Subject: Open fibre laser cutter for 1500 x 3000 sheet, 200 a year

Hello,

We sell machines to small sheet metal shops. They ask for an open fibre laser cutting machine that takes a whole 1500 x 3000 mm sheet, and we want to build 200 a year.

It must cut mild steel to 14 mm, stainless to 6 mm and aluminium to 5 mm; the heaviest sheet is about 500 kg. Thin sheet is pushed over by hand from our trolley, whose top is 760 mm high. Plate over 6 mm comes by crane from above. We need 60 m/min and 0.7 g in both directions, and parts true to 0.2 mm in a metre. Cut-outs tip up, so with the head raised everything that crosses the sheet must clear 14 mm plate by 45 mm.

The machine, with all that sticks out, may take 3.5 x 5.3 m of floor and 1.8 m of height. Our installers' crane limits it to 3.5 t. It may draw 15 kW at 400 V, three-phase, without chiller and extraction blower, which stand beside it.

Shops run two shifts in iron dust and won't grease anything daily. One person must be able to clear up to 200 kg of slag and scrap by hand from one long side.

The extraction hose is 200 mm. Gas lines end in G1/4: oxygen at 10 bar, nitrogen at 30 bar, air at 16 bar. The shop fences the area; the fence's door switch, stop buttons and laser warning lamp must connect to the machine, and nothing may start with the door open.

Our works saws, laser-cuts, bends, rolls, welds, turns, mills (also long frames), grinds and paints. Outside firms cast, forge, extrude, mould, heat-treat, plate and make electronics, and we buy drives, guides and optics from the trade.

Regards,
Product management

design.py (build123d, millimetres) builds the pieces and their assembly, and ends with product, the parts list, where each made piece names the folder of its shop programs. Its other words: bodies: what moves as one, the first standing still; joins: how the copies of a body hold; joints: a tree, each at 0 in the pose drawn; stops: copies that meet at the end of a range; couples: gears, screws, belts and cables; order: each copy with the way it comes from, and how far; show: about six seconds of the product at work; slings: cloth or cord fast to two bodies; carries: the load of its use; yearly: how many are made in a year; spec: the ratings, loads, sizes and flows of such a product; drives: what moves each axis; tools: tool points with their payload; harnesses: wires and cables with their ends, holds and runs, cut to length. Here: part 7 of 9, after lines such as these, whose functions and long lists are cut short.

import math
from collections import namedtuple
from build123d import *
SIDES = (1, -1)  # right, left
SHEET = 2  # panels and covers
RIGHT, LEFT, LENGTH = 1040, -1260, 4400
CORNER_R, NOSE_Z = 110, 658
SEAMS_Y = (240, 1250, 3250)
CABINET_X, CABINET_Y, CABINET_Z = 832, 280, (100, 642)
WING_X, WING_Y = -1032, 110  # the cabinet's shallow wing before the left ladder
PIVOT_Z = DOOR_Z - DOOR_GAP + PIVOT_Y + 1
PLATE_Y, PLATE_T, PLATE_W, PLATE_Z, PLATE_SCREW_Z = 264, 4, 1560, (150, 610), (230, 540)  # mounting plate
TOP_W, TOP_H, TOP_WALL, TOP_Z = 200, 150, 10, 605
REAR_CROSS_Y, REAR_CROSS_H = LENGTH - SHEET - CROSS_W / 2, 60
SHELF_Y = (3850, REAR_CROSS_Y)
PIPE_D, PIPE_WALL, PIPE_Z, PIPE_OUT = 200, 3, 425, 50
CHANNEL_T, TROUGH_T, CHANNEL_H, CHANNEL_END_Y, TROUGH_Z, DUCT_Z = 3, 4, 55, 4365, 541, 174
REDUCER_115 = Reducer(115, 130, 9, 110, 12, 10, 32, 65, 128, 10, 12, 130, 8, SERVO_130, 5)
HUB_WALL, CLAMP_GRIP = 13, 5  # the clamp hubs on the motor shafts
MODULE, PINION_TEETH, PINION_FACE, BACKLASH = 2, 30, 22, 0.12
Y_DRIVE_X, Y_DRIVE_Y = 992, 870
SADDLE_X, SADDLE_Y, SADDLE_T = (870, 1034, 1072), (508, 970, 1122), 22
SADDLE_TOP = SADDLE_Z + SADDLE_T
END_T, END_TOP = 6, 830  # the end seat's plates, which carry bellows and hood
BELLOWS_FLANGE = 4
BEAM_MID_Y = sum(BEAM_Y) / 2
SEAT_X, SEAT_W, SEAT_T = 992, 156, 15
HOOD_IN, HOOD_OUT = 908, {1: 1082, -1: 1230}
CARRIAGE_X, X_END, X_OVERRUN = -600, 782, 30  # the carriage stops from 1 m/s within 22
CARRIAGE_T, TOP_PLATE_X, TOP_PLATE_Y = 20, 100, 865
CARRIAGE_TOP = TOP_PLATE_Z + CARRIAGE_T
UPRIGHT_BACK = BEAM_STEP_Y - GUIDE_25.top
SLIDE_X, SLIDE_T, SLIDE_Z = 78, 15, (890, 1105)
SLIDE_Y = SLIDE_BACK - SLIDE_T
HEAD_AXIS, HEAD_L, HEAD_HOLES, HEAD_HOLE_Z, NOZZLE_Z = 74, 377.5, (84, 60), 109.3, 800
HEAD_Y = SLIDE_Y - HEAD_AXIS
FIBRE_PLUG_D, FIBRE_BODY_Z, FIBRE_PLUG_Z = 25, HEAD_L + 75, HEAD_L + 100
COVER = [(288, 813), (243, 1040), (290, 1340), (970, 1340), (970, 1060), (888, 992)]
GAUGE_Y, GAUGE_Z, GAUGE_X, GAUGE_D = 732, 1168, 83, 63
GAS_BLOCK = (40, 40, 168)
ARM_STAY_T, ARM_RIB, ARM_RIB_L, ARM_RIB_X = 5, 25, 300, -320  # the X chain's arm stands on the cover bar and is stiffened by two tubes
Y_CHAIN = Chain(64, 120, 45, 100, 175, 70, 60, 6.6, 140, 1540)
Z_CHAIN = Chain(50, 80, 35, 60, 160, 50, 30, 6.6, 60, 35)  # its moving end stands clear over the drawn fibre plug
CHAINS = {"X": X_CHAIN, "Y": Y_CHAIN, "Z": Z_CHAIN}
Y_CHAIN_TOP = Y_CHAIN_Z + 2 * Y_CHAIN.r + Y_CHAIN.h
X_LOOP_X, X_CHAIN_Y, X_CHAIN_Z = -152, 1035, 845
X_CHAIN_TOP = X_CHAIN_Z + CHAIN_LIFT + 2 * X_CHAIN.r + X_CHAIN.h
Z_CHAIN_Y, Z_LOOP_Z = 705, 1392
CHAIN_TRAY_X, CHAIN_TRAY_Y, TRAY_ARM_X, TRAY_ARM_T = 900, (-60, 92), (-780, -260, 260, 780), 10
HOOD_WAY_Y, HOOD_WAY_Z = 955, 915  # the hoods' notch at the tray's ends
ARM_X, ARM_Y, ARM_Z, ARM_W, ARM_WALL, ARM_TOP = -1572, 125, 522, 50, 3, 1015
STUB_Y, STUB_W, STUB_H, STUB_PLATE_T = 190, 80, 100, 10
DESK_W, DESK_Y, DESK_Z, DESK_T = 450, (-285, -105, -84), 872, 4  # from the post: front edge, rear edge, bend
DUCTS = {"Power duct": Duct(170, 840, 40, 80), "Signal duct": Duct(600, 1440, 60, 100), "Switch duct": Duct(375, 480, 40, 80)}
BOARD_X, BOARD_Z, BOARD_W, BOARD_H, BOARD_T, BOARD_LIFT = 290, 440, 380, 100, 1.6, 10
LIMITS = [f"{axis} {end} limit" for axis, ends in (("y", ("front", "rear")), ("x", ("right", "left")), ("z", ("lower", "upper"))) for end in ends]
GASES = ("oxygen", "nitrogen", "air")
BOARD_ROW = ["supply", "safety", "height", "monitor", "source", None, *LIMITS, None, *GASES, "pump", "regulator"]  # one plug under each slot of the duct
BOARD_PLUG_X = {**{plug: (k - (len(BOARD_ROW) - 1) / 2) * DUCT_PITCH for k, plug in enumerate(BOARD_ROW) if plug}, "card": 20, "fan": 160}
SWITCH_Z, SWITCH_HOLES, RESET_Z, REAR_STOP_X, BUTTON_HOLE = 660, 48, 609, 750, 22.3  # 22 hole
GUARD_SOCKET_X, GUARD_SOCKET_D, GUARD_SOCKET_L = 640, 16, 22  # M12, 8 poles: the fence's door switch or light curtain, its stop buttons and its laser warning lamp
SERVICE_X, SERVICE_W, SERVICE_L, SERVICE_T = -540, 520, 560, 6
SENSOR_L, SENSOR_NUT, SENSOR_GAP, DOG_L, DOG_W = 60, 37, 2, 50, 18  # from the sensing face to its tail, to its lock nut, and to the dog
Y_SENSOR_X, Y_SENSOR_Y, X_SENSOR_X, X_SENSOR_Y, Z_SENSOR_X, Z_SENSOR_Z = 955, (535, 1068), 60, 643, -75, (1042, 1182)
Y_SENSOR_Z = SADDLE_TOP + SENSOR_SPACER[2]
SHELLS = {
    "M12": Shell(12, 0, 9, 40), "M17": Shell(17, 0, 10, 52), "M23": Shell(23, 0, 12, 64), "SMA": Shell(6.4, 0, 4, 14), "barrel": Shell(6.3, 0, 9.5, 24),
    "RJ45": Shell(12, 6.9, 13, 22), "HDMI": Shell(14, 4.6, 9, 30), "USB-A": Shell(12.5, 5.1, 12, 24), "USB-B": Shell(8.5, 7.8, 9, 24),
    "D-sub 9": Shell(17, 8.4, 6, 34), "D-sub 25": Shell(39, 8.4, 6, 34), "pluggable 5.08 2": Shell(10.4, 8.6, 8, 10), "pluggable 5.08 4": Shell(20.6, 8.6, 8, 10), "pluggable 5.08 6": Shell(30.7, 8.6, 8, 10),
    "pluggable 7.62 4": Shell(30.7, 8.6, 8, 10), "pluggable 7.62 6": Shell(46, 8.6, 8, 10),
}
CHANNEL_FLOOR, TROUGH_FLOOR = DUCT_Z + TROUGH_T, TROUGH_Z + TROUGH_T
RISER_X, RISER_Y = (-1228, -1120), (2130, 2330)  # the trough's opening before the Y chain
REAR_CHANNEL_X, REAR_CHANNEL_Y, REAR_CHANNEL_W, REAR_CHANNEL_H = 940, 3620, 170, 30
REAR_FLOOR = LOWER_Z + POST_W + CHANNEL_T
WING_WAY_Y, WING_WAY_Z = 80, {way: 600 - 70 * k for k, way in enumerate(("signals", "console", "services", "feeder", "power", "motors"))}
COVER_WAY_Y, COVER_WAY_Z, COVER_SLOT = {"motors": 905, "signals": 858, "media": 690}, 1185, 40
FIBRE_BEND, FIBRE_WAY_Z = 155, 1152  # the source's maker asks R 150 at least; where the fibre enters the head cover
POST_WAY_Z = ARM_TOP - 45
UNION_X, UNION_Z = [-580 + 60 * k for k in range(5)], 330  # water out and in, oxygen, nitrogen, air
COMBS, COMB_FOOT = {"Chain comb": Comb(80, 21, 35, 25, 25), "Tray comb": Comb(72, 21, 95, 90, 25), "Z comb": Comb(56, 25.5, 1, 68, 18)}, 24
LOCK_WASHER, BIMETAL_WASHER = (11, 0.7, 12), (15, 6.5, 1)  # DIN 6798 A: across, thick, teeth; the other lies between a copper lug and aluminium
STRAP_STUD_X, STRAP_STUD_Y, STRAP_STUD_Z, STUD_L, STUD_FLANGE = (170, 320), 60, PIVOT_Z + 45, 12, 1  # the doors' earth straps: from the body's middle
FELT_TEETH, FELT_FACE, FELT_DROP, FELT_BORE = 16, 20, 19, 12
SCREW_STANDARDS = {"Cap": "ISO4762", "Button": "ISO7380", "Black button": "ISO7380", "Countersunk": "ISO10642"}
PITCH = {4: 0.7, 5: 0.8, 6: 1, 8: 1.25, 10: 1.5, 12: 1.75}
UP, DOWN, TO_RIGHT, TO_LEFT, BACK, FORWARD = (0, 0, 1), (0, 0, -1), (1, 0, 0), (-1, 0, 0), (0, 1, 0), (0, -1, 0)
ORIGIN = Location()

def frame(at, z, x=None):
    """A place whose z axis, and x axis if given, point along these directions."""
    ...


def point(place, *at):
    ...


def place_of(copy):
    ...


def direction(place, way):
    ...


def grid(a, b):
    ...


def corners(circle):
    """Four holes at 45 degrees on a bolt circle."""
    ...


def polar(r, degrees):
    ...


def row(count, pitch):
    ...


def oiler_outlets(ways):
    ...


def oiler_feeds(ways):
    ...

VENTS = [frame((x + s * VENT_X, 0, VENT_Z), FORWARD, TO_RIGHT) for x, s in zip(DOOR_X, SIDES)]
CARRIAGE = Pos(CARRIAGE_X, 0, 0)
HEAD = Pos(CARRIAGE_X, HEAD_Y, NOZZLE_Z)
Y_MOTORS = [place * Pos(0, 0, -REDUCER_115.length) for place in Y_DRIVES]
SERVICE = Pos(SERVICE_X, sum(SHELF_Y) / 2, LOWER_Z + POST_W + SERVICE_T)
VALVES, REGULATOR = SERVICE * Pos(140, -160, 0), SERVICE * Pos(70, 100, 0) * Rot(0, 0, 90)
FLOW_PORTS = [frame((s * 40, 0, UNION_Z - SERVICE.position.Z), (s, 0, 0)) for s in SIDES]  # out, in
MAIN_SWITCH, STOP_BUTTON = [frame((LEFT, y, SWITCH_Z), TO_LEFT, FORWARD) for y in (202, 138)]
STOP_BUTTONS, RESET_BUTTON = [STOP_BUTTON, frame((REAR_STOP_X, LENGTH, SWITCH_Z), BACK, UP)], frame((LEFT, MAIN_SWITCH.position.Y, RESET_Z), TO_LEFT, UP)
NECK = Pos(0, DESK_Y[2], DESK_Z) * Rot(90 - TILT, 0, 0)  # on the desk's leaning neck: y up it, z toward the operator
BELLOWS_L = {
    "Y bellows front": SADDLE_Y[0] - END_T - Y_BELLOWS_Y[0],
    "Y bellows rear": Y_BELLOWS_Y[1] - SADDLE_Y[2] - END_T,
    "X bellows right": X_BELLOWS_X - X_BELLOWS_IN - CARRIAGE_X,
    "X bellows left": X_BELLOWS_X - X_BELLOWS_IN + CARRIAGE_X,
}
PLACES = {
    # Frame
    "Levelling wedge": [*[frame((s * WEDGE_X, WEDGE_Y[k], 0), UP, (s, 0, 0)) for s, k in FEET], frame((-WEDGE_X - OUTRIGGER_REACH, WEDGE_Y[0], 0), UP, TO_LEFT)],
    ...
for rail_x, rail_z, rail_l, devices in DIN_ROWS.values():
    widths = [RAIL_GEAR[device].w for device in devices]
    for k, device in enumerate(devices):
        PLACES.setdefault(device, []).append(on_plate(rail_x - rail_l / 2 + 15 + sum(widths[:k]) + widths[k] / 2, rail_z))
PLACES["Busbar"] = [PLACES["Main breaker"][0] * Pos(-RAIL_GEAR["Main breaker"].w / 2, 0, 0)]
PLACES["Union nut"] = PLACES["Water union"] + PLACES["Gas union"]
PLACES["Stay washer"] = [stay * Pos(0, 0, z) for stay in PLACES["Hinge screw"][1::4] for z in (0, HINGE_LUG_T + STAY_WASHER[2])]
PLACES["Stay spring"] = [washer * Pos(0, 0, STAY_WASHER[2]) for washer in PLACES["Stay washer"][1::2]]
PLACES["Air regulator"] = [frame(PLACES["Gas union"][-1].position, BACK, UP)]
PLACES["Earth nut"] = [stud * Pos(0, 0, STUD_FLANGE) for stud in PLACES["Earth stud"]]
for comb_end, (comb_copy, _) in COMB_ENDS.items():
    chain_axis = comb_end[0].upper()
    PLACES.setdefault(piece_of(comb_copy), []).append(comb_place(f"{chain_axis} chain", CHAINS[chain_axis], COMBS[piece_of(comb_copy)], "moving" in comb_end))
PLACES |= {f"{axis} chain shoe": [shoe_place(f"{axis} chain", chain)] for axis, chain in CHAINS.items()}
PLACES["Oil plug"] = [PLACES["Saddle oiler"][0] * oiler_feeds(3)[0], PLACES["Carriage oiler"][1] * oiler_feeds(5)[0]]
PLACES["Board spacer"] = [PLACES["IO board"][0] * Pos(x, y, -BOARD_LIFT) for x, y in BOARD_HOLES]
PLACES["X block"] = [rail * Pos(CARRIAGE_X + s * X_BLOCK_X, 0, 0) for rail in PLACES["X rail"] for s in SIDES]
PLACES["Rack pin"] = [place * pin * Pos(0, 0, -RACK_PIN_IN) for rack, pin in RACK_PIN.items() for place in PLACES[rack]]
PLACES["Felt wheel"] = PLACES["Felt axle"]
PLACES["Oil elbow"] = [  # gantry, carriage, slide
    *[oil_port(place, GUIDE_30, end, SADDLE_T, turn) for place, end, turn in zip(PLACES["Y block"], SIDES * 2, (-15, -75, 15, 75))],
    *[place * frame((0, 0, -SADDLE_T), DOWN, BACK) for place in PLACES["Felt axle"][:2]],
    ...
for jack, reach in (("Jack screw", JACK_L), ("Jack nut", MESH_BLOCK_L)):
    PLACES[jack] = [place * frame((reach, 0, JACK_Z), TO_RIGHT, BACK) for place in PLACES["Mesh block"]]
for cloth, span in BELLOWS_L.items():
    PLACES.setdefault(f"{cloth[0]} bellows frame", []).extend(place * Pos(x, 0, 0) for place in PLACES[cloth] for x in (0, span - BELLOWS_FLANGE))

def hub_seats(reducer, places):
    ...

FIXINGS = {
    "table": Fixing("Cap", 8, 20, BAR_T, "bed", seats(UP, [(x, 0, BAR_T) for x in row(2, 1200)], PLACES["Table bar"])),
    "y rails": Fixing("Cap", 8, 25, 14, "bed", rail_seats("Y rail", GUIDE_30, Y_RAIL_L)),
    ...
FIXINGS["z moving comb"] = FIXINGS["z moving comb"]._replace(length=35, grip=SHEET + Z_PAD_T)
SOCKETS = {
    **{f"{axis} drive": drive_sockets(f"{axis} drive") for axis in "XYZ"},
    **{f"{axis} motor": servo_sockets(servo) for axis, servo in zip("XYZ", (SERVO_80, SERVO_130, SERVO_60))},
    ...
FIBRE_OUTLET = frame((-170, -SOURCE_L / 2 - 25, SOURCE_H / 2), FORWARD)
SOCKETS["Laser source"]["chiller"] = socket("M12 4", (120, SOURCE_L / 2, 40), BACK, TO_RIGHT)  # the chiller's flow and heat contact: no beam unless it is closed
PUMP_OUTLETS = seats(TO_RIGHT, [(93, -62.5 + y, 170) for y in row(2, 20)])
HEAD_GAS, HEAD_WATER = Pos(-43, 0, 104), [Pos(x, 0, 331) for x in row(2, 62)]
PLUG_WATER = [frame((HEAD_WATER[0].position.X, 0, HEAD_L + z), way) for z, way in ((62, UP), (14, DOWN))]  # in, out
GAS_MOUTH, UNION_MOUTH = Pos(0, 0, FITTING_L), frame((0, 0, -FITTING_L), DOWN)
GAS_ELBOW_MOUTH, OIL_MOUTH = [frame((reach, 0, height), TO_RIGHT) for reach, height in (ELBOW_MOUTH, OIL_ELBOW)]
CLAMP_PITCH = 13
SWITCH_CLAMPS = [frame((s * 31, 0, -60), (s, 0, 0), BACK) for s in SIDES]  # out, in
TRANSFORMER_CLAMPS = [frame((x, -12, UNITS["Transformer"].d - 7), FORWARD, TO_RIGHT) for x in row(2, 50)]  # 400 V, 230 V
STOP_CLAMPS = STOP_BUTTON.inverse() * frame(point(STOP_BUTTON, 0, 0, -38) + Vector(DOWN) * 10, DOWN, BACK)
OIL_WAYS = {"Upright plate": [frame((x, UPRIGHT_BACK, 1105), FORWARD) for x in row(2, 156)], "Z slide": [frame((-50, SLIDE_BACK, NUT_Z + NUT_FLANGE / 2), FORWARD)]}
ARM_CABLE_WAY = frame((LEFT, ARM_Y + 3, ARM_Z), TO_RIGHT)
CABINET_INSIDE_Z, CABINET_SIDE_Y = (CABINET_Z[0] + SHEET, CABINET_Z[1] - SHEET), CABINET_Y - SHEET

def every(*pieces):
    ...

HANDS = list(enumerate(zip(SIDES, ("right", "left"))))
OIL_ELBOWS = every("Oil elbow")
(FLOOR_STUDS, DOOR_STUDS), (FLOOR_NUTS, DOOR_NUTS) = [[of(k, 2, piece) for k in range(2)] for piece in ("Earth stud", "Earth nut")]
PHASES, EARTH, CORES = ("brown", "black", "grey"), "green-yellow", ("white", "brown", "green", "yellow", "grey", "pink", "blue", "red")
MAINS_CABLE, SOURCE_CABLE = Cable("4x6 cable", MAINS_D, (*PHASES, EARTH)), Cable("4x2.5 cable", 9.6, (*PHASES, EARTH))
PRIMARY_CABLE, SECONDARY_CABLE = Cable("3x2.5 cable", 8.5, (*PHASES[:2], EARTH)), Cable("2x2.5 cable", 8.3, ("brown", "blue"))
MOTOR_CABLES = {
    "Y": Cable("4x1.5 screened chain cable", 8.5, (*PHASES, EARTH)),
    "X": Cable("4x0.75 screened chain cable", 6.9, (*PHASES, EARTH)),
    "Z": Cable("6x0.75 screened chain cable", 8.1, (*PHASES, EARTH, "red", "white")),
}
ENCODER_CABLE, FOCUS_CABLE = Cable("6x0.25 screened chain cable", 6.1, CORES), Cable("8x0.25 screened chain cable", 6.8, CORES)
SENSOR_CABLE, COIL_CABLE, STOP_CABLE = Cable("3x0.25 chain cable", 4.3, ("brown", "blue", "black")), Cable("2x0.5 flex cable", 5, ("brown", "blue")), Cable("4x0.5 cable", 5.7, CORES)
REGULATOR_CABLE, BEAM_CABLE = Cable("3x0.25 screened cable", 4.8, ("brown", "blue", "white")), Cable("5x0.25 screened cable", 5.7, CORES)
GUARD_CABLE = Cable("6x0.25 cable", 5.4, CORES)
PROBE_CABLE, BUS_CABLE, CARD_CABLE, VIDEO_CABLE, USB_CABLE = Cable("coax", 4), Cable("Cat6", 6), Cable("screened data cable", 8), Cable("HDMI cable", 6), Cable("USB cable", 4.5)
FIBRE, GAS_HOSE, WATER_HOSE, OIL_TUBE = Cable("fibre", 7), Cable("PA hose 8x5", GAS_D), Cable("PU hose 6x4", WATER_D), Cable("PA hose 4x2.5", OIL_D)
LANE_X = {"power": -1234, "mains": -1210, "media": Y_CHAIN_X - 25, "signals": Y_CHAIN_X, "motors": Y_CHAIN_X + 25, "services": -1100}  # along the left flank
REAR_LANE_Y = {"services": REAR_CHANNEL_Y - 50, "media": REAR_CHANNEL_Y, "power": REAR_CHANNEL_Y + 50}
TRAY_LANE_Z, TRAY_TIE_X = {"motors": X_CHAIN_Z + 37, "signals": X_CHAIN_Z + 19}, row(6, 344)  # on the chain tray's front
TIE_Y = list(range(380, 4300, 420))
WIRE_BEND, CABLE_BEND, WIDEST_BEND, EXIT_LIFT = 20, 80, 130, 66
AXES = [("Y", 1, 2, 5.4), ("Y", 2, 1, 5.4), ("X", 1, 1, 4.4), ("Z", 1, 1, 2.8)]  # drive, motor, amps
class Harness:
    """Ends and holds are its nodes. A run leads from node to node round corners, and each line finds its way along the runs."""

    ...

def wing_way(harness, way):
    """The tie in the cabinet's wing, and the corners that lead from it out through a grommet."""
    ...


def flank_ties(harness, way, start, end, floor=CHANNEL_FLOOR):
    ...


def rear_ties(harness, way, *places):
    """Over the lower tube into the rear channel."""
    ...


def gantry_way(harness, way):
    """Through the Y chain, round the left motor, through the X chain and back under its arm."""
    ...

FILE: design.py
def tray_way(harness, way, start):
    """Along the chain tray to the gantry's right end."""
    ties = [harness.tie("Chain tray-1", (x, X_CHAIN_Y + CHAIN_TRAY_Y[0], TRAY_LANE_Z[way]), TO_RIGHT, FORWARD) for x in TRAY_TIE_X]
    harness.run(start, (-CHAIN_TRAY_X - 40, X_CHAIN_Y + CHAIN_TRAY_Y[0], TRAY_LANE_Z[way]), *ties)
    harness.made_up("Tray comb-1", *ties)
    return ties[-1]


def in_carriage(*corners):
    return [(CARRIAGE_X + x, y, z) for x, y, z in corners]

def mains_wiring():
    nets, amps = ("L1", "L2", "L3", "PE"), (19, 19, 19, 0)
    mains, gland = Harness("Mains"), PLACES["Mains gland"][0]
    supply, switch = mains.end("Mains gland-1", "supply", "open", gland * frame((0, 0, 90), DOWN)), mains.end("Main switch-1", "in", "ferrule", MAIN_SWITCH * SWITCH_CLAMPS[1], 5, pitch=CLAMP_PITCH)
    del mains.ends[supply]["on"]
    grip = mains.fork(point(gland, 0, 0, 22), BACK, by="Mains gland-1")
    riser = [(LANE_X["mains"], RISER_Y[1] - 60, TROUGH_FLOOR), (LANE_X["mains"], RISER_Y[1], CHANNEL_FLOOR)]
    mains.run(switch, *flank_ties(mains, "mains", 0, 5, TROUGH_FLOOR), *riser, *flank_ties(mains, "mains", 5, 10), point(gland, 0, 0, -60), grip, supply)
    mains.cable(MAINS_CABLE, supply, switch, nets, amps)

    feeder, lane = Harness("Feeder"), (8, 62)
    switch, strip = feeder.end("Main switch-1", "out", "ferrule", MAIN_SWITCH * SWITCH_CLAMPS[0], 5, pitch=CLAMP_PITCH), feeder.strip("jacket end", "Switch duct", lane)
    wing, x = wing_way(feeder, "feeder"), (MAIN_SWITCH * SWITCH_CLAMPS[0]).position.X
    breaker, earth = feeder.clamps("Main breaker-1", 1), feeder.clamps("Earth terminal-1", 1)
    feeder.run(*wing, (x, WING_WAY_Y, WING_WAY_Z["feeder"]), (x, WING_WAY_Y, SWITCH_Z), switch)
    stripped(feeder, MAINS_CABLE, "Switch duct", lane, wing[0], strip, switch, dict(zip(("1L1", "1L2", "1L3", "PE"), [*poles(breaker, 3), f"{earth}.1"])), 6, 19)


def poles(end, count):
    return [f"{end}.{k + 1}" for k in range(count)]


def stripped(harness, cable, duct, lane, tie, strip, far_end, cores, size, amps):
    """A cable comes into a duct, and its cores go on to their terminals."""
    loads = [amps * (net != "PE") for net in cores]
    harness.ducted(duct, lane, [tie], [strip])
    harness.ducted(duct, lane, [strip], sorted({pin.split(".")[0] for pin in cores.values()}), max(WIRE_BEND, 6 * size))
    harness.cable(cable, strip, far_end, cores, loads)
    for k, ((net, pin), colour, load) in enumerate(zip(cores.items(), cable.colours, loads)):
        harness.wire(net, f"{strip}.{k + 1}", pin, size, colour, load)


def switchgear_wiring():
    gear = Harness("Switchgear")
    branches, fuses = [gear.clamps(copy, 1) for copy in every("Branch breaker")], [gear.clamps(copy, 1) for copy in every("Control breaker")]
    contacts, neutral, supply = [gear.clamps(copy, 1) for copy in every("Contactor")], gear.clamps("Neutral terminal-1", 1), gear.clamps("Power supply-1", -1)
    earths = [gear.clamps(copy, 1) for copy in every("Earth terminal")[4:]]
    gear.ducted("Switch duct", (0, 42), [*branches, *earths, neutral, *fuses], [*contacts, supply])
    for branch, contact, load, amps in zip(branches, contacts, ("SOURCE", "Y"), (7.6, 6.6)):
        for k in (1, 2, 3):
            gear.wire(f"{load}_FUSED_L{k}", f"{branch}.{k}", f"{contact}.{k}", 2.5, "black", amps)
    gear.wire("XZ_FUSED_L", f"{fuses[0]}.1", f"{contacts[2]}.1", 1.5, "black", 6.5)
    gear.wire("N", f"{neutral}.2", f"{contacts[2]}.2", 1.5, "blue", 6.5)
    for k, (net, start, colour, amps) in enumerate((("CONTROL_L", f"{fuses[1]}.1", "red", 1.3), ("N", f"{neutral}.3", "blue", 1.3), ("PE", f"{earths[0]}.1", EARTH, 0))):
        gear.wire(net, start, f"{supply}.{k + 1}", 1.5, colour, amps)
    gear.made_up("@supply rail", supply)
    gear.wire("PE>N", f"{earths[1]}.1", f"{neutral}.1", 2.5, EARTH, 0)  # earths the transformer's secondary

    coils = Harness("Contactor coils")
    relay, ends = coils.clamps("Safety relay-1", -1, 1), [coils.clamps(copy, 1, 1) for copy in every("Contactor")]
    feedback = coils.clamps("Safety relay-1", -1, 1, -1)
    coils.ducted("Switch duct", (0, 18), [feedback, relay, ends[0]], ends[1:])
    loop = [f"{feedback}.1", *[f"{end}.{pin}" for end in ends for pin in (2, 3)], f"{feedback}.2"]  # a welded contactor bars the reset
    for k, (start, end) in enumerate(zip(loop[::2], loop[1::2]), 1):
        coils.wire(f"FEEDBACK_{k}", start, end, 0.75, "blue", 0.02)
    for k, (end, ground) in enumerate(zip(ends, [f"{relay}.4", *[f"{end}.4" for end in ends]])):
        coils.wire(f"COIL_{k + 1}", f"{relay}.{k + 1}", f"{end}.1", 0.75, "blue", 0.2)
        coils.wire("GND", ground, f"{end}.4", 0.75, "white", 0.6)

    drives = Harness("Drive supply")
    contacts, earths = [drives.clamps(copy, -1) for copy in every("Contactor")[1:]], [drives.clamps(copy, -1) for copy in every("Earth terminal")[2:]]
    inlets = [drives.plug(copy, "supply") for copy in every("Y drive", "X drive", "Z drive")]
    drives.ducted("Power duct", (0, 40), earths + contacts, inlets)
    drives.made_up("Earth terminal-6", *earths)
    for inlet, earth, (axis, *_), amps in zip(inlets, earths, AXES, (3.3, 3.3, 4.2, 2.3)):
        cores, size = ({f"Y_L{k}": "black" for k in (1, 2, 3)}, 2.5) if axis == "Y" else ({"XZ_L": "black", "XZ_N": "blue"}, 1.5)
        for k, (net, colour) in enumerate(cores.items(), 1):
            drives.wire(net, f"{contacts[axis != 'Y']}.{k}", f"{inlet}.{k}", size, colour, amps)
        drives.wire("PE", f"{earth}.1", f"{inlet}.4", 2.5, EARTH, 0)


def earth_wiring():
    bond, y, z = Harness("Frame earth"), PLATE_Y - 10, DUCTS["Switch duct"].z - 10
    terminal, screw = bond.clamps("Earth terminal-2", 1), bond.earth("Cabinet-1", "earth", FIXINGS["frame earth"].places[0], DOWN)
    start, end = bond.nodes[terminal][0], bond.nodes[screw][0]
    bond.run(terminal, (start.X, start.Y, z), (start.X - 60, y, z), (end.X, y, z), (end.X, y, end.Z - 60), end + Vector(DOWN) * 20, screw)
    bond.wire("PE", f"{terminal}.1", f"{screw}.1", 6, EARTH, 0)
    for (_, (_, hand)), *studs in zip(HANDS, FLOOR_STUDS, DOOR_STUDS):
        strap = Harness(f"Door earth {hand}", f"@door {hand}")
        floor, door = [strap.earth(stud, "", place_of(stud) * Pos(0, 0, STUD_FLANGE), direction(place_of(stud), TO_RIGHT)) for stud in studs]
        strap.run(floor, door, slack=20)
        strap.wire("PE", f"{floor}.1", f"{door}.1", 2.5, f"{EARTH} flex", 0)


def rear_power_wiring():
    power = Harness("Rear power")
    wing, (climb, ties), x, y = wing_way(power, "power"), rear_ties(power, "power", -860, -520, -180, 180, 460), LANE_X["power"], REAR_LANE_Y["power"]
    source = power.plug("Laser source-1", "mains")
    inlet = power.nodes[source][0]
    power.run(*wing, (x + 20, WING_WAY_Y, WING_WAY_Z["power"]), (x, TIE_Y[0] - 150, CHANNEL_FLOOR), *flank_ties(power, "power", 0, 8), *climb, *ties, (inlet.X, y, inlet.Z), source)
    windings = [power.end("Transformer-1", label, "ferrule", PLACES["Transformer"][0] * mouth, 5, pitch=CLAMP_PITCH) for label, mouth in zip(("primary", "secondary"), TRANSFORMER_CLAMPS)]
    for winding in windings:
        at = power.nodes[winding][0]
        power.run(ties[0], (at.X, y, REAR_FLOOR + 60), at + Vector(FORWARD) * 100, winding)
    contact, breaker, fuse, neutral = power.clamps("Contactor-1", -1), power.clamps("Transformer breaker-1", 1), power.clamps("Control breaker-1", -1), power.clamps("Neutral terminal-1", -1)
    for name, cable, duct, lane, far_end, nets, pins, amps in (
        ("source", SOURCE_CABLE, "Power duct", (-10, 26), source, ("SOURCE_L1", "SOURCE_L2", "SOURCE_L3", "PE"), poles(contact, 3) + poles(power.clamps("Earth terminal-1", -1), 1), 7.6),
        ("primary", PRIMARY_CABLE, "Switch duct", (8, 28), windings[0], ("PRIMARY_L1", "PRIMARY_L2", "PE"), poles(breaker, 2) + poles(power.clamps("Earth terminal-3", 1), 1), 5),
        ("secondary", SECONDARY_CABLE, "Power duct", (0, 18), windings[1], ("SECONDARY_L", "N"), poles(fuse, 1) + poles(neutral, 1), 7.8),
    ):
        stripped(power, cable, duct, lane, wing[0], power.strip(f"{name} jacket end", duct, lane), far_end, dict(zip(nets, pins)), 2.5, amps)
    power.made_up("Neutral terminal-1", neutral)
    second = power.clamps("Control breaker-2", -1)
    power.run(fuse, *[power.nodes[end][0] + Vector(DOWN) * 14 for end in (fuse, second)], second)
    power.wire("SECONDARY_L", f"{fuse}.1", f"{second}.1", 1.5, "brown", 1.3)


def control_wiring():
    control = Harness("Control supply")
    supply, relay, height = control.clamps("Power supply-1", 1), control.clamps("Safety relay-1", 1), control.plug("Height controller-1", "logic")
    units = [control.plug(copy, "logic") for copy in every("Y drive", "X drive", "Z drive", "Computer")]  # twin-entry plugs
    inlet, safety, feed = [control.board(plug) for plug in BOARD_ROW[:3]]
    torque_off = control.clamps("Safety relay-1", 1, 0, 1)
    control.ducted("Signal duct", (-9, 66), [height, relay, torque_off, supply], [*units, inlet, safety, feed])
    for k in (1, 2):
        pins = [f"{torque_off}.{k}", *[f"{drive}.{k + 2}" for drive in units[:-1]]]
        for start, end in zip(pins, pins[1:]):
            control.wire(f"STO_{k}", start, end, 0.5, "blue", 0.1)
    for k, (net, colour) in enumerate((("+24V", "blue"), ("GND", "white")), 1):
        control.wire(net, f"{supply}.{2 * k - 1}", f"{inlet}.{k}", 1.5, colour, 5.6)
        for start, unit, amps in zip([f"{supply}.{2 * k}", *[f"{unit}.{k}" for unit in units]], units, (4.1, 3.7, 3.3, 2.9, 2.5)):
            control.wire(net, start, f"{unit}.{k}", 1.5, colour, amps)
    for start, end, nets, amps in ((safety, relay, ("+24V_AUX", "GND", "SAFE"), 0.7), (feed, height, ("+24V_AUX", "GND"), 1)):
        for k, net in enumerate(nets, 1):
            control.wire(net, f"{start}.{k}", f"{end}.{k}", 0.75, "white" if net == "GND" else "blue", amps if k < 3 else 0.02)

    bus = Harness("Bus")
    stations = every("Computer", "Z drive", "X drive") + every("Y drive")[::-1] + every("Height controller")
    for start, end in zip(stations, stations[1:]):
        ends = bus.plug(start, "bus_out"), bus.plug(end, "bus_in")
        bus.cable(BUS_CABLE, *ends)
        if "drive" in start and "drive" in end:
            bus.run(ends[0], *[bus.nodes[node][0] + Vector(UP) * 55 for node in ends], ends[1])
        else:
            bus.ducted("Signal duct", (10, 66), [ends[1]], [ends[0]], CABLE_BEND)
    socket = PLACES["IO board"][0] * frame((BOARD_PLUG_X["card"], -BOARD_H / 2, BOARD_T + 4), FORWARD, TO_RIGHT)
    card, computer = bus.end("IO board-1", "card", "D-sub 25", socket, SHELLS["D-sub 25"].stand), bus.plug("Computer-1", "card")
    left, right = [(bus.nodes[node][0].X, bus.nodes[node][0].Y, PLATE_SCREW_Z[0]) for node in (card, computer)]
    bus.single(CARD_CABLE, card, left, bus.mount("Mounting plate-1", (left[0] + 110, PLATE_Y, left[2]), TO_RIGHT, FORWARD), right, computer)


def motor_wiring():
    motors, x = Harness("Motors"), LANE_X["motors"]
    wing, (y_fixed, y_moving, tongue, into_cover) = wing_way(motors, "motors"), gantry_way(motors, "motors")
    outputs, earth = [motors.plug(f"{axis} drive-{drive}", "motor") for axis, drive, _, _ in AXES], motors.clamps("Earth terminal-2", -1)
    plugs = [motors.plug(f"{axis} motor-{motor}", "motor", angled) for (axis, _, motor, _), angled in zip(AXES, ((-1, 0, 0.25), TO_LEFT, BACK, TO_RIGHT))]
    motors.ducted("Power duct", (-6, 62), wing[:1], [earth, *outputs], CABLE_BEND)
    riser = [(x, RISER_Y[0] + 40, CHANNEL_FLOOR), (x, RISER_Y[0] + 100, TROUGH_FLOOR + Y_CHAIN.h / 2)]
    motors.run(*wing, (x, WING_WAY_Y, WING_WAY_Z["motors"]), (x, TIE_Y[0] - 120, CHANNEL_FLOOR), *flank_ties(motors, "motors", 0, 5), *riser, y_fixed)
    left, _, x_motor, z_motor = [motors.nodes[plug][0] for plug in plugs]
    motors.run(y_moving, (x, left.Y, Y_CHAIN_TOP - Y_CHAIN.h / 2), plugs[0], slack=14)
    motors.run(tray_way(motors, "motors", tongue), plugs[1])
    stay_y = COVER[3][0] - SHEET - ARM_STAY_T
    wall = motors.mount("Chain arm stay-1", (CARRIAGE_X - 20, stay_y, COVER_WAY_Z), TO_RIGHT, FORWARD)
    roof = motors.mount("Head cover-1", (CARRIAGE_X + 85, GAUGE_Y, COVER[2][1] - SHEET), BACK, DOWN)
    motors.run(*into_cover, *in_carriage((-88, COVER_WAY_Y["motors"], COVER_WAY_Z)), wall, (x_motor.X, stay_y - 13, COVER_WAY_Z), plugs[2])
    motors.run(wall, *in_carriage((85, stay_y - 13, COVER_WAY_Z)), roof, *in_carriage((85, z_motor.Y, z_motor.Z)), plugs[3])
    for output, plug, (axis, drive, _, amps) in zip(outputs, plugs, AXES):
        motors.cable(MOTOR_CABLES[axis], output, plug, [*[f"{axis}{drive}_{phase}" for phase in "UVW"], "PE", "BRAKE+", "BRAKE-"], (amps, amps, amps, 0, 0.3, 0.3))
    first, second = [motors.earth("Y chain arm-1", label, screw, FORWARD) for label, screw in zip(("earth in", "earth out"), FIXINGS["gantry earth"].places)]
    last = motors.earth("Top plate-1", "earth", FIXINGS["carriage earth"].places[0], BACK)
    motors.run(y_moving, (x, X_CHAIN_Y - 45, Y_CHAIN_TOP - Y_CHAIN.h / 2), motors.nodes[first][0] + Vector(FORWARD) * 45, first)
    motors.run(second, motors.nodes[second][0] + Vector(-15, -50, 0), (-SADDLE_X[1] - 20, X_CHAIN_Y - 39, X_CHAIN_Z + 10), tongue)
    motors.run(wall, *in_carriage((20, stay_y - 13, COVER_WAY_Z)), motors.nodes[last][0] + Vector(0, 25, 10), last)
    motors.made_up("@top plate", last)
    motors.made_up("Z motor-1", plugs[3])
    for start, end in ((earth, first), (second, last)):
        motors.wire("PE", f"{start}.1", f"{end}.1", 6, f"{EARTH} flex", 0)


def signal_wiring():
    signals, x = Harness("Signals"), LANE_X["signals"]
    wing, (y_fixed, y_moving, tongue, into_cover) = wing_way(signals, "signals"), gantry_way(signals, "signals")
    inputs = [signals.plug(f"{axis} drive-{drive}", "encoder") for axis, drive, _, _ in AXES]
    encoders = [signals.plug(f"{axis} motor-{motor}", "encoder", angled) for (axis, _, motor, _), angled in zip(AXES, (TO_LEFT, (-1, 0, -1), BACK, TO_RIGHT))]
    limits, sensors = [signals.board(plug) for plug in LIMITS], [signals.end(copy, "", "lead", place_of(copy) * Pos(0, 0, SENSOR_L - SENSOR_NUT)) for copy in every("Limit sensor")]
    probe, focus = [[signals.plug(copy, label) for copy in ("Height controller-1", "Cutting head-1")] for label in ("probe", "focus")]
    signals.ducted("Signal duct", (0, 44), wing[:1], [probe[0], focus[0], *inputs, *limits], CABLE_BEND)
    signals.run(*wing, (x, WING_WAY_Y, WING_WAY_Z["signals"]), (x, SEAMS_Y[0] + 20, WING_WAY_Z["signals"]), *flank_ties(signals, "signals", 0, 5, TROUGH_FLOOR), y_fixed)
    left, _, x_motor, z_motor = [signals.nodes[plug][0] for plug in encoders]
    signals.run(y_moving, (x, left.Y, left.Z - 10), encoders[0])

    tray_end, side = tray_way(signals, "signals", tongue), SEAT_X + 70
    signals.run(tray_end, encoders[1])
    behind = signals.mount("Y reducer-1", point(Y_MOTORS[0], 0, REDUCER_115.plate / 2, 12), TO_RIGHT, BACK)
    signals.run(tray_end, (HOOD_IN + 15, HOOD_WAY_Y + 12, X_CHAIN_Z + 16), (HOOD_IN + 45, HOOD_WAY_Y - 10, signals.nodes[behind][0].Z), behind)
    signals.run(behind, (side - 30, HOOD_WAY_Y - 10, END_TOP), (Y_SENSOR_X, Y_SENSOR_Y[1], Y_SENSOR_Z + 80), sensors[1])
    reducer = signals.mount("Y reducer-1", point(Y_MOTORS[0], -REDUCER_115.plate / 2, 0, 12), BACK, TO_RIGHT)
    pedestal = signals.mount("Pedestal-1", (side, BEAM_MID_Y, SADDLE_TOP + 70), BACK, TO_RIGHT)
    signals.run(behind, *[(side + x, HOOD_WAY_Y - y, signals.nodes[behind][0].Z) for x, y in ((-25, 11), (2, 11), (2, 38))], reducer, slack=2)
    signals.run(reducer, pedestal, (side + 7, Y_SENSOR_Y[0], SADDLE_TOP + 70), (Y_SENSOR_X, Y_SENSOR_Y[0], Y_SENSOR_Z + 70), sensors[0])

    way_y, low, post_y = COVER_WAY_Y["signals"], CARRIAGE_TOP + 70, Z_CHAIN_Y - Z_CHAIN.h
    inside = signals.fork((CARRIAGE_X - 70, way_y, COVER_WAY_Z), TO_RIGHT)
    roof = signals.mount("Head cover-1", (CARRIAGE_X + 60, GAUGE_Y, COVER[2][1] - SHEET), BACK, DOWN)
    gas_block = signals.mount("Gas block-1", (CARRIAGE_X + GAUGE_X - GAS_BLOCK[0], GAUGE_Y + 8, low), BACK, TO_LEFT)
    post = signals.mount("Z chain post-1", (CARRIAGE_X - 15, post_y, low), TO_RIGHT, BACK)
    z_fixed, z_moving = signals.chain(Z_CHAIN, COMBS["Z comb"].pitch, *every("Z comb"))
    signals.run(*into_cover, inside, (x_motor.X, way_y, x_motor.Z - 12), encoders[2])
    signals.run(inside, *in_carriage((60, way_y, COVER_WAY_Z + 30), (60, way_y - 40, COVER[2][1] - 10)), roof, *in_carriage((60, z_motor.Y + 120, COVER[2][1]), (60, z_motor.Y, z_motor.Z)), encoders[3])
    signals.run(inside, *in_carriage((30, way_y, low + 40)), gas_block, *in_carriage((30, post_y + 10, low)), post)
    signals.run(gas_block, *in_carriage((35, post_y + 20, low), (X_SENSOR_X, X_SENSOR_Y, low)), sensors[2])
    signals.run(post, *in_carriage((-X_SENSOR_X + 10, post_y + 10, low), (-X_SENSOR_X, X_SENSOR_Y, low - 20)), sensors[3])
    for sensor, z in zip(sensors[4:], Z_SENSOR_Z):
        signals.run(post, *in_carriage((Z_SENSOR_X, post_y + 10, low), (Z_SENSOR_X, UPRIGHT_BACK + 60, z)), sensor)
    signals.run(gas_block, *in_carriage((24, post_y + 23, low)), z_fixed)
    signals.run(z_moving, *in_carriage((22, HEAD_Y + 5, NOZZLE_Z + 470), (44, HEAD_Y + 10, NOZZLE_Z + 390)), probe[1])
    signals.run(z_moving, *in_carriage((20, HEAD_Y + 5, NOZZLE_Z + 450), (20, HEAD_Y + 30, NOZZLE_Z + 385), (0, HEAD_Y + 47, NOZZLE_Z + 270)), focus[1])
    signals.made_up("@top plate", gas_block)
    signals.made_up("@z chain post", post)
    signals.made_up("Oil plug-2", z_fixed)
    signals.made_up("@head", z_moving)
    signals.made_up("Z motor-1", encoders[3])
    for start, end, (axis, drive, _, _) in zip(inputs, encoders, AXES):
        signals.cable(ENCODER_CABLE, start, end, [f"{axis}{drive}_{net}" for net in ("5V", "0V", "DATA+", "DATA-", "CLOCK+", "CLOCK-")], (0.1, 0.1, *[0.02] * 4))
    for start, end, name in zip(limits, sensors, LIMITS):
        signals.cable(SENSOR_CABLE, start, end, ("+24V_IO", "GND", name.upper().replace(" ", "_")), [0.02] * 3)
    signals.cable(FOCUS_CABLE, *focus, [f"FOCUS_{net}" for net in ("A+", "A-", "B+", "B-", "24V", "0V", "UPPER", "LOWER")], [0.5] * 4 + [0.02] * 4)
    signals.cable(PROBE_CABLE, *probe)


def service_wiring():
    services, x, y = Harness("Services"), LANE_X["services"], REAR_LANE_Y["services"]
    wing, (climb, ties) = wing_way(services, "services"), rear_ties(services, "services", -860, -580, -440, -180, 180, 400)
    outputs = {plug: services.board(plug) for plug in ("source", *GASES, "pump", "regulator")}
    coils = [services.plug(copy, "coil") for copy in every("Gas valve")] + [services.plug("Oil pump-1", "coil", DOWN)]
    source, regulator = services.plug("Laser source-1", "control"), services.plug("Oxygen regulator-1", "control", TO_RIGHT)
    contacts, stop_input = services.clamps("Safety relay-1", 1, 0, -1), services.clamps("Safety relay-1", 1, 1, 1)
    safety, button = services.plug("Laser source-1", "safety"), services.end("Stop button-2", "", "ferrule", STOP_BUTTONS[1] * STOP_CLAMPS, 5, pitch=4)
    guard_input, guard = services.clamps("Safety relay-1", 1, 2), services.end("Guard socket-1", "", "solder", place_of("Guard socket-1") * frame((0, 0, -GUARD_SOCKET_L), DOWN), 3, pitch=2)
    services.ducted("Signal duct", (4, 12), wing[:1], [contacts, stop_input, guard_input, *outputs.values()], CABLE_BEND)
    services.run(*wing, (x - 40, WING_WAY_Y, WING_WAY_Z["services"]), (x, TIE_Y[0] - 170, CHANNEL_FLOOR), *flank_ties(services, "services", 0, 8), *climb, *ties)
    for tie, plug in ((ties[-1], source), (ties[-2], safety), *[(ties[1], coil) for coil in coils[:-1]]):
        services.run(tie, (services.nodes[plug][0].X, y, REAR_FLOOR + 30), plug)
    edge, top, grommet = SERVICE_X + SERVICE_W / 2 - 30, SERVICE.position.Z, PLACES["Small grommet"][0]
    front, rear = [services.tie("Service plate-1", (edge, SHELF_Y[0] + at, top), BACK) for at in (80, 230)]
    services.run(ties[2], (edge, y, REAR_FLOOR + 40), (edge, REAR_CHANNEL_Y + 130, REAR_FLOOR + 50), (edge, SHELF_Y[0], top), front, rear, (edge, REGULATOR.position.Y, services.nodes[regulator][0].Z), regulator)
    services.run(rear, (edge - 20, LENGTH - 170, grommet.position.Z - 20), point(grommet, 0, 0, -110), point(grommet, 0, 0, 55), coils[-1])
    ledge = REAR_CROSS_Y - 28
    mounts = [services.mount("Rear upper tube-1", (at, ledge, TOP_Z), TO_RIGHT, UP) for at in (-50, 430)]
    services.run(rear, (edge, ledge - 120, top + 20), (edge, ledge - 60, TOP_Z + 30), (edge + 150, ledge, TOP_Z + 10), *mounts, button)
    services.run(mounts[-1], services.nodes[guard][0] + Vector(FORWARD) * 55, guard)
    services.cable(GUARD_CABLE, guard_input, guard, ("S61", "S62", "S71", "S72", "WARNING_LAMP", "GND"), [0.03] * 4 + [0.2] * 2)
    services.cable(STOP_CABLE, stop_input, button, ("S41", "S42", "S51", "S52"), [0.03] * 4)
    services.cable(STOP_CABLE, contacts, safety, ("BEAM_SAFE_1A", "BEAM_SAFE_1B", "BEAM_SAFE_2A", "BEAM_SAFE_2B"), [0.03] * 4)
    for name, coil, amps in zip((*GASES, "pump"), coils, (0.6, 0.6, 0.6, 0.85)):
        services.cable(COIL_CABLE, outputs[name], coil, (name.upper(), "GND"), (amps, amps), (4, 3))
    services.cable(REGULATOR_CABLE, outputs["regulator"], regulator, ("+24V_IO", "GND", "PRESSURE"), (0.13, 0.13, 0.01), (1, 3, 2))
    services.cable(BEAM_CABLE, outputs["source"], source, ("ENABLE", "GND", "BEAM", "POWER", "ALARM"), [0.02] * 5)


def console_wiring():
    console, up_neck = Harness("Console"), direction(NECK, BACK)
    wing, relay = wing_way(console, "console"), console.clamps("Safety relay-1", 1, 1)
    outputs = [console.plug("Computer-1", "video"), console.plug("Computer-1", "usb"), console.board("monitor")]
    inputs = [console.plug("Monitor-1", label, up_neck) for label in SOCKETS["Monitor"]]
    button, reset = [console.end(copy, "", "ferrule", place_of(copy) * STOP_CLAMPS, 5, pitch=4) for copy in ("Stop button-1", "Reset button-1")]
    start = console.clamps("Safety relay-1", 1, 1, -1)
    console.ducted("Signal duct", (0, 27), wing[:1], [start, relay, *outputs], CABLE_BEND)
    stub = console.mount("Console stub-1", (LEFT + CORNER_R, STUB_Y - STUB_W / 2, ARM_Z), TO_RIGHT, FORWARD)
    neck = console.mount("Desk-1", point(PLACES["Monitor"][0], 0, 20, -DESK_T), up_neck, direction(NECK, DOWN))
    arm = [point(ARM_CABLE_WAY, 0, 0, 30), (ARM_X + 70, ARM_Y, ARM_Z - 12), (ARM_X - 12, ARM_Y, ARM_Z - 12), (ARM_X + 12, ARM_Y - 14, POST_WAY_Z - 18)]
    console.run(*wing, (WING_X - 30, WING_WAY_Y, WING_WAY_Z["console"]), stub)
    console.run(stub, *arm, (ARM_X - 70, ARM_Y + 20, POST_WAY_Z + 22), *[point(PLACES["Monitor"][0], x, 70, z) for x, z in ((-85, -50), (0, -15))], neck, slack=20)
    x, y = console.nodes[button][0].X, STOP_BUTTON.position.Y
    parting = console.fork((x, y, RESET_Z - 40), UP)
    console.run(stub, (x, y, ARM_Z), parting, button)
    console.run(parting, (x, y, RESET_Z), reset)
    for plug in inputs:
        console.run(neck, plug)
    console.cable(VIDEO_CABLE, outputs[0], inputs[0])
    console.cable(USB_CABLE, outputs[1], inputs[1])
    console.cable(COIL_CABLE, outputs[2], inputs[2], ("+24V_AUX", "GND"), (0.85, 0.85))
    console.cable(STOP_CABLE, relay, button, ("S11", "S12", "S21", "S22"), [0.03] * 4)
    console.cable(COIL_CABLE, start, reset, ("S33", "S34"), [0.03] * 2)

    fan, vent = Harness("Fan", "Filter fan-1"), VENTS[0].position
    output, motor = fan.board("fan"), fan.end("Filter fan-1", "", "lead", frame(vent + Vector(-35, 40, -60), DOWN))
    x = fan.nodes[output][0].X
    plate = fan.mount("Mounting plate-1", (x, PLATE_Y, PLATE_SCREW_Z[0]), UP, FORWARD)
    floor, door = fan.mount("Cabinet-1", (x - 120, 60, CABINET_INSIDE_Z[0]), TO_RIGHT, UP), fan.mount("Door right-1", (x + 30, SHEET, PIVOT_Z + 45), TO_RIGHT, BACK)
    fan.run(output, plate, (x, PLATE_Y - 8, CABINET_Z[0] + 10), (x - 180, 150, CABINET_Z[0] + 6), (x - 180, 60, CABINET_Z[0] + 10), floor)
    fan.run(floor, door, slack=20)
    fan.run(door, motor)
    fan.cable(COIL_CABLE, output, motor, ("+24V_OUT", "GND"), (0.2, 0.2))

def media_lines():
    media, x, y = Harness("Fibre and hoses", bend=FIBRE_BEND), LANE_X["media"], REAR_LANE_Y["media"]
    (y_fixed, _, tongue, into_cover), (climb, ties) = gantry_way(media, "media"), rear_ties(media, "media", -860, -700, -440, -180)
    z_fixed, z_moving = media.chain(Z_CHAIN, 0, *every("Z comb"))
    fibre = [media.end("Laser source-1", "fibre", "lead", PLACES["Laser source"][0] * FIBRE_OUTLET), media.end("Fibre plug-1", "", "mould", HEAD * Pos(0, 0, FIBRE_PLUG_Z))]
    valves, (block_in, block_out), head = media.fitting("Gas fitting-1", GAS_MOUTH), [media.fitting(copy, GAS_ELBOW_MOUTH) for copy in every("Gas elbow")], media.fitting("Cutting head-1", HEAD_GAS, "gas")
    water = [media.fitting("Water union-2", UNION_MOUTH), media.fitting("Flow switch-1", FLOW_PORTS[1], "in")]
    contact, interlock = media.plug("Flow switch-1", "contact", FORWARD), media.plug("Laser source-1", "interlock")
    rings, jacket = [[media.fitting(copy, mouth, label) for mouth, label in zip(ports, ("water in", "water out"))] for copy, ports in (("Cutting head-1", HEAD_WATER), ("Fibre plug-1", PLUG_WATER))]
    pump = [media.fitting("Oil pump-1", mouth, label) for mouth, label in zip(PUMP_OUTLETS, ("gantry", "carriage"))]
    saddle, onward = media.fitting("Saddle oiler-2", oiler_feeds(3)[1], "feed"), media.fitting("Carriage oiler-1", oiler_feeds(5)[0], "link")
    carriage, slide = [media.fitting(copy, oiler_feeds(5)[1], "feed") for copy in every("Carriage oiler")]

    riser = [(x, RISER_Y[0] + 70, z) for z in (TROUGH_FLOOR + Y_CHAIN.h / 2, CHANNEL_FLOOR)]
    flank = flank_ties(media, "media", 5, 9)
    outlet, half = media.nodes[fibre[0]][0], FIBRE_BEND / 2
    media.run(y_fixed, *riser, *flank[:-1], *climb, *ties, (outlet.X - 103, y, REAR_FLOOR + 5), outlet + Vector(FORWARD) * half, fibre[0])
    grommet = PLACES["Small grommet"][1]
    lane = sum(UNION_X[:2]) / 2
    front, rear = [media.tie("Service plate-1", (lane, SHELF_Y[0] + at, SERVICE.position.Z), BACK) for at in (120, 270)]
    media.run(ties[1], (lane, y, REAR_FLOOR + 35), (lane, y + 120, REAR_FLOOR + 50), (lane, SHELF_Y[0] + 20, SERVICE.position.Z), front, rear)
    media.run(ties[1], (lane + 10, y, REAR_FLOOR + 35), (lane + 10, y + 110, REAR_FLOOR + 60), (lane + 10, VALVES.position.Y, media.nodes[valves][0].Z), valves)
    media.run(rear, contact)
    media.run(ties[-1], (PIPE_D, y, REAR_FLOOR + 5), (media.nodes[interlock][0].X, y, REAR_FLOOR + 40), interlock)
    media.run(*flank[-2:])  # the oil goes straight into the left flank, away from the gas valves
    way_x, _, way_z = grommet.position
    for port, outlet, side in zip(water, pump, SIDES):
        at, beside = media.nodes[outlet][0], way_x - 3 * side
        media.run(rear, port)
        media.run(flank[-1], (x, SERVICE.position.Y - 40, REAR_FLOOR + 20), (beside, SERVICE.position.Y, way_z), (beside, at.Y, way_z), (beside - 10, at.Y, at.Z), outlet)
    feed = media.nodes[saddle][0]
    media.run(tongue, (feed.X + 35, X_CHAIN_Y + 11, X_CHAIN_Z + 8), feed + Vector(UP) * 60, saddle)

    way_y, mouth_z, oil_z = COVER_WAY_Y["media"], place_of("Z comb-1").position.Z, media.nodes[carriage][0].Z + 37
    lean = math.degrees(math.asin(1 - TOP_PLATE_X / FIBRE_BEND))  # the fibre rises into the Z chain in one arc, which begins outside the cover
    run, rise = polar(1, lean)
    inside = media.fork((CARRIAGE_X - TOP_PLATE_X, way_y, mouth_z - FIBRE_BEND * run), (run, 0, rise))
    dip = in_carriage(*[(at, way_y, z) for at, z in ((-291, X_CHAIN_TOP - 9), (-203, mouth_z - FIBRE_BEND), (-127, mouth_z - FIBRE_BEND))])
    media.run(into_cover[0], *dip, inside, *in_carriage((0, way_y, mouth_z - TOP_PLATE_X / run)), z_fixed)
    media.run(inside, block_in)
    media.run(inside, *in_carriage((-75, way_y, FIBRE_WAY_Z + 14), (-75, way_y, oil_z)), media.nodes[carriage][0] + Vector(UP) * 32, carriage)
    media.run(block_out, *in_carriage((0, way_y + 6, COVER_WAY_Z)), z_fixed)
    gas_block = media.mount("Gas block-1", (CARRIAGE_X + GAUGE_X - 11, GAUGE_Y - GAS_BLOCK[1] / 2, GAUGE_Z + 19), UP, FORWARD)
    media.run(onward, *[(*list(media.nodes[node][0])[:2], oil_z) for node in (onward, gas_block)], gas_block)
    media.run(gas_block, *in_carriage((GAUGE_X - 11, way_y + 14, GAUGE_Z - 12), (0, way_y + 10, GAUGE_Z - 12)), z_fixed)
    media.run(z_moving, fibre[1], taut=True)
    media.single(WATER_HOSE, jacket[1], rings[0])
    for end in (head, jacket[0], rings[1]):
        at = media.nodes[end][0]
        media.run(z_moving, (at.X, at.Y, NOZZLE_Z + FIBRE_BODY_Z + 8), end)
    media.run(z_moving, *in_carriage((0, HEAD_Y, oil_z + 65), (-34, HEAD_Y + 2, oil_z + 35), (-40, HEAD_Y + 20, oil_z + 3)), media.nodes[slide][0] + Vector(UP) * 18, slide)
    media.cable(FIBRE, *fibre)
    media.cable(COIL_CABLE, interlock, contact, ("INTERLOCK_A", "INTERLOCK_B"), (0.02, 0.02), (1, 4))
    for hose, starts, ends in ((GAS_HOSE, (valves, block_out), (block_in, head)), (WATER_HOSE, water, (jacket[0], rings[1])), (OIL_TUBE, (*pump, onward), (saddle, carriage, slide))):
        for start, end in zip(starts, ends):
            media.cable(hose, start, end)
    media.made_up("@top plate", block_in, block_out, gas_block)
    media.made_up("@head", z_moving, jacket[1], rings[0])
    media.made_up("Oil plug-2", z_fixed, slide)

    gas = Harness("Gas inlets")
    unions, (*inlets, regulator_in, regulator_out) = [gas.fitting(copy, UNION_MOUTH) for copy in every("Gas union")], [gas.fitting(copy, GAS_MOUTH) for copy in every("Gas fitting")[1:]]
    for start, end in zip([unions[0], regulator_out, *unions[1:]], [regulator_in, *inlets]):
        gas.single(GAS_HOSE, start, end)

    drain = Harness("Water return")
    drain.single(WATER_HOSE, drain.fitting("Flow switch-1", FLOW_PORTS[0], "out"), drain.fitting("Water union-1", UNION_MOUTH))


def oil_lines():
    oil = Harness("Oil lines", "Oil plug-2")
    elbows = [oil.fitting(copy, OIL_MOUTH) for copy in OIL_ELBOWS]
    outlets = [[oil.fitting(copy, mouth, f"outlet {k + 1}") for k, mouth in enumerate(oiler_outlets(ways))] for copy, ways in zip(every("Saddle oiler", "Carriage oiler"), (3, 3, 5, 5))]

    def beyond(end, reach):
        return oil.nodes[end][0] + oil.nodes[end][1] * reach

    left, right = oil.fitting("Saddle oiler-2", oiler_feeds(3)[0], "link"), oil.fitting("Saddle oiler-1", oiler_feeds(3)[1], "feed")
    ties = [oil.tie("Chain tray-1", (x, X_CHAIN_Y + CHAIN_TRAY_Y[1] - CHANNEL_T, beyond(left, 80).Z), TO_RIGHT, FORWARD) for x in row(6, 336)]
    oil.single(OIL_TUBE, left, beyond(left, 80), *ties, beyond(right, 80), right)
    for k, (side, hand) in HANDS:
        outer, middle, inner = outlets[k][::side]
        lane = side * (HOOD_IN + 5)
        oil.single(OIL_TUBE, outer, beyond(outer, 32), elbows[4 + k])
        oil.single(OIL_TUBE, middle, beyond(middle, 36), (side * (Y_SENSOR_X + 22), Y_SENSOR_Y[1] + 10, SADDLE_TOP + 10), beyond(elbows[2 * k + 1], 52), elbows[2 * k + 1])
        oil.single(OIL_TUBE, inner, beyond(inner, 32), (lane, SADDLE_Y[1] + 10, SADDLE_TOP + 12), oil.mount(f"Saddle {hand}-1", (lane, Y_DRIVE_Y, SADDLE_TOP), BACK, UP), beyond(elbows[2 * k], 12), elbows[2 * k])

    oil.single(OIL_TUBE, outlets[2][0], beyond(outlets[2][0], 20), *in_carriage((44, X_SENSOR_Y + 10, CARRIAGE_TOP + 50)), beyond(elbows[10], 45), elbows[10])
    for side, near, far, way, k in zip(SIDES, outlets[2][1::3], outlets[2][2:4], OIL_WAYS["Upright plate"][::-1], (6, 7)):
        oil.single(OIL_TUBE, near, beyond(near, 20), *in_carriage((side * 50, X_SENSOR_Y + 8, CARRIAGE_TOP + 80)), beyond(elbows[k], 24) + Vector(UP) * 35, beyond(elbows[k], 24), elbows[k])
        oil.single(OIL_TUBE, far, beyond(far, 50), point(CARRIAGE * way, 0, 0, -40), *[point(CARRIAGE * way, 0, 0, CARRIAGE_T + z) for z in (-5, 12)], beyond(elbows[k + 2], 105), elbows[k + 2])
    for side, upper, lower, k in zip(SIDES, outlets[3][::4], outlets[3][1::2], (11, 13)):
        oil.single(OIL_TUBE, upper, elbows[k + 1])
        oil.single(OIL_TUBE, lower, *in_carriage((side * 45, SLIDE_Y - 30, SLIDE_Z[1] + 10), (side * 78, SLIDE_Y - 15, SLIDE_Z[1] - 25)), beyond(elbows[k], 30), elbows[k])
    oil.single(OIL_TUBE, outlets[3][2], *in_carriage((-30, SLIDE_Y - 35, SLIDE_Z[1]), (-50, SLIDE_Y - 35, SLIDE_Z[1] - 35)), point(CARRIAGE * OIL_WAYS["Z slide"][0], 0, 0, 48), beyond(elbows[15], 32), elbows[15])
    oil.made_up("Saddle oiler-1", *elbows[:6], *list(oil.holds)[-2:])
    oil.made_up(OIL_ELBOWS[10], *elbows[6:8], elbows[10])
    oil.made_up("@z screw", elbows[15])


for lay in (mains_wiring, switchgear_wiring, earth_wiring, rear_power_wiring, control_wiring, motor_wiring, signal_wiring, service_wiring, console_wiring, media_lines, oil_lines):
    lay()


# ---------------------------------------------------------------- Materials and bought units


def made(material, finish, *pieces):
    return {piece: {"folder": piece.lower().replace(" ", "_"), "material": material, "finish": finish} for piece in pieces}


def bought(name, material, finish, grams, threads=()):
    return {"bought": name, "material": material, "finish": finish, "grams": grams, **({"threads": threads} if threads else {})}


def thread(d, start, end, male=False, pitch=None):
    return {"male": male, "d": d, "pitch": pitch or PITCH[d], "from": list(start), "to": list(end)}


def screw_piece(fixing):
    if fixing.head == "Earth":
        shank = thread(fixing.d, (0, 0, 0), (0, 0, LOCK_WASHER[1] - fixing.length), True)
        return bought(f"earthing screw M{fixing.d} x {fixing.length}, button head with captive toothed lock washer", "steel", "zinc steel", 4, [shank])
    return {"bought": f"{SCREW_STANDARDS[fixing.head]} M{fixing.d}x{fixing.length}", **({"finish": "blackened steel"} if "Black" in fixing.head else {})}


def clamp_threads(d, places):
    return [thread(d, point(place, 0, 0, -CLAMP_GRIP - 0.5), point(place, 0, 0, -16)) for place in places]


def guide_pieces(axis, guide, size, length, rail_grams, block_grams):
    name = f"profile rail and carriage {size}, standard, {length} long, two carriages"
    holes = [thread(guide.thread, (x, y, guide.top), (x, y, guide.top - guide.deep)) for x, y in grid(guide.holes, guide.holes)]
    return {f"{axis} rail": bought(name, "bearing steel", "ground steel", rail_grams), f"{axis} block": bought(name, "bearing steel", "ground steel", block_grams, holes)}


def servo_pieces(axis, name, case_grams, shaft_grams):
    return {f"{axis} motor": bought(name, "aluminium and steel", "black paint", case_grams), f"{axis} motor shaft": bought(name, "steel C45", "steel", shaft_grams)}


def reducer_pieces(axis, reducer, torque, case_grams, shaft_grams, hub_grams):
    name = f"planetary gearbox with clamp hub, square flange {reducer.square}, {reducer.ratio}:1, {torque} N m"
    holes = [thread(reducer.thread, (x, y, -reducer.length), (x, y, 2 * reducer.thread - reducer.length)) for x, y in corners(reducer.servo.circle)]
    return {
        f"{axis} reducer": bought(name, "steel and aluminium", "grey paint", case_grams, holes),
        f"{axis} reducer shaft": bought(name, "alloy steel 42CrMo4", "steel", shaft_grams, [thread(reducer.tap, (0, 0, reducer.shaft), (0, 0, reducer.shaft - 2 * reducer.tap))]),
        f"{axis} reducer hub": bought(name, "steel", "steel", hub_grams, clamp_threads(5, hub_seats(reducer, [ORIGIN]))),
    }


def bellows_pieces(axis, sizes, cloth_grams, frame_grams):
    w, h, _, folds, holes, d = sizes
    name, taps = f"bellows way cover {w} x {h}, {folds} folds with stiffeners, with end frames", [thread(d, (0, y, z), (BELLOWS_FLANGE, y, z)) for y, z in holes]
    cloths = {piece: {**bought(name, "rubber coated fabric", "black rubber", cloth_grams), "flexible": True} for piece in BELLOWS_L if piece[0] == axis}
    return {**cloths, f"{axis} bellows frame": bought(name, "steel", "blackened steel", frame_grams, taps)}


def chain_pieces(axis, travel, links_grams, shoe_grams):
    chain = CHAINS[axis]
    name = f"drag chain {chain.inner_h} x {chain.inner_w} inside, R {chain.r}, travel {travel[1] - travel[0]}, with steel end brackets"
    return {f"{axis} chain": bought(name, "pa6 glass filled", "black plastic", links_grams), f"{axis} chain shoe": bought(name, "steel", "blackened steel", shoe_grams)}


def shoulder_screw_piece(sizes, grams):
    d, length, m, thread_l, _ = sizes
    return bought(f"shoulder screw {d} x {length}, M{m}, ISO 7379, 12.9", "alloy steel 42CrMo4", "blackened steel", grams, [thread(m, (0, 0, 0), (0, 0, -thread_l), True)])


def buffer_piece(sizes, grams):
    d, height, m = sizes
    return bought(f"rubber buffer {d} x {height}, stud M{m} x 10", "rubber NR", "black rubber", grams, [thread(m, (0, 0, 0), (0, 0, -10), True)])


WHITE, BLACK, GREY = "#f1f1ed paint", "#161616 paint", "#4c4c4c paint"
RACK_SET = "ground rack and pinion set, module 2, {} axis"
FELT_UNIT = f"felt oiling gear, module {MODULE}, {FELT_TEETH} teeth, on a hollow axle M6"
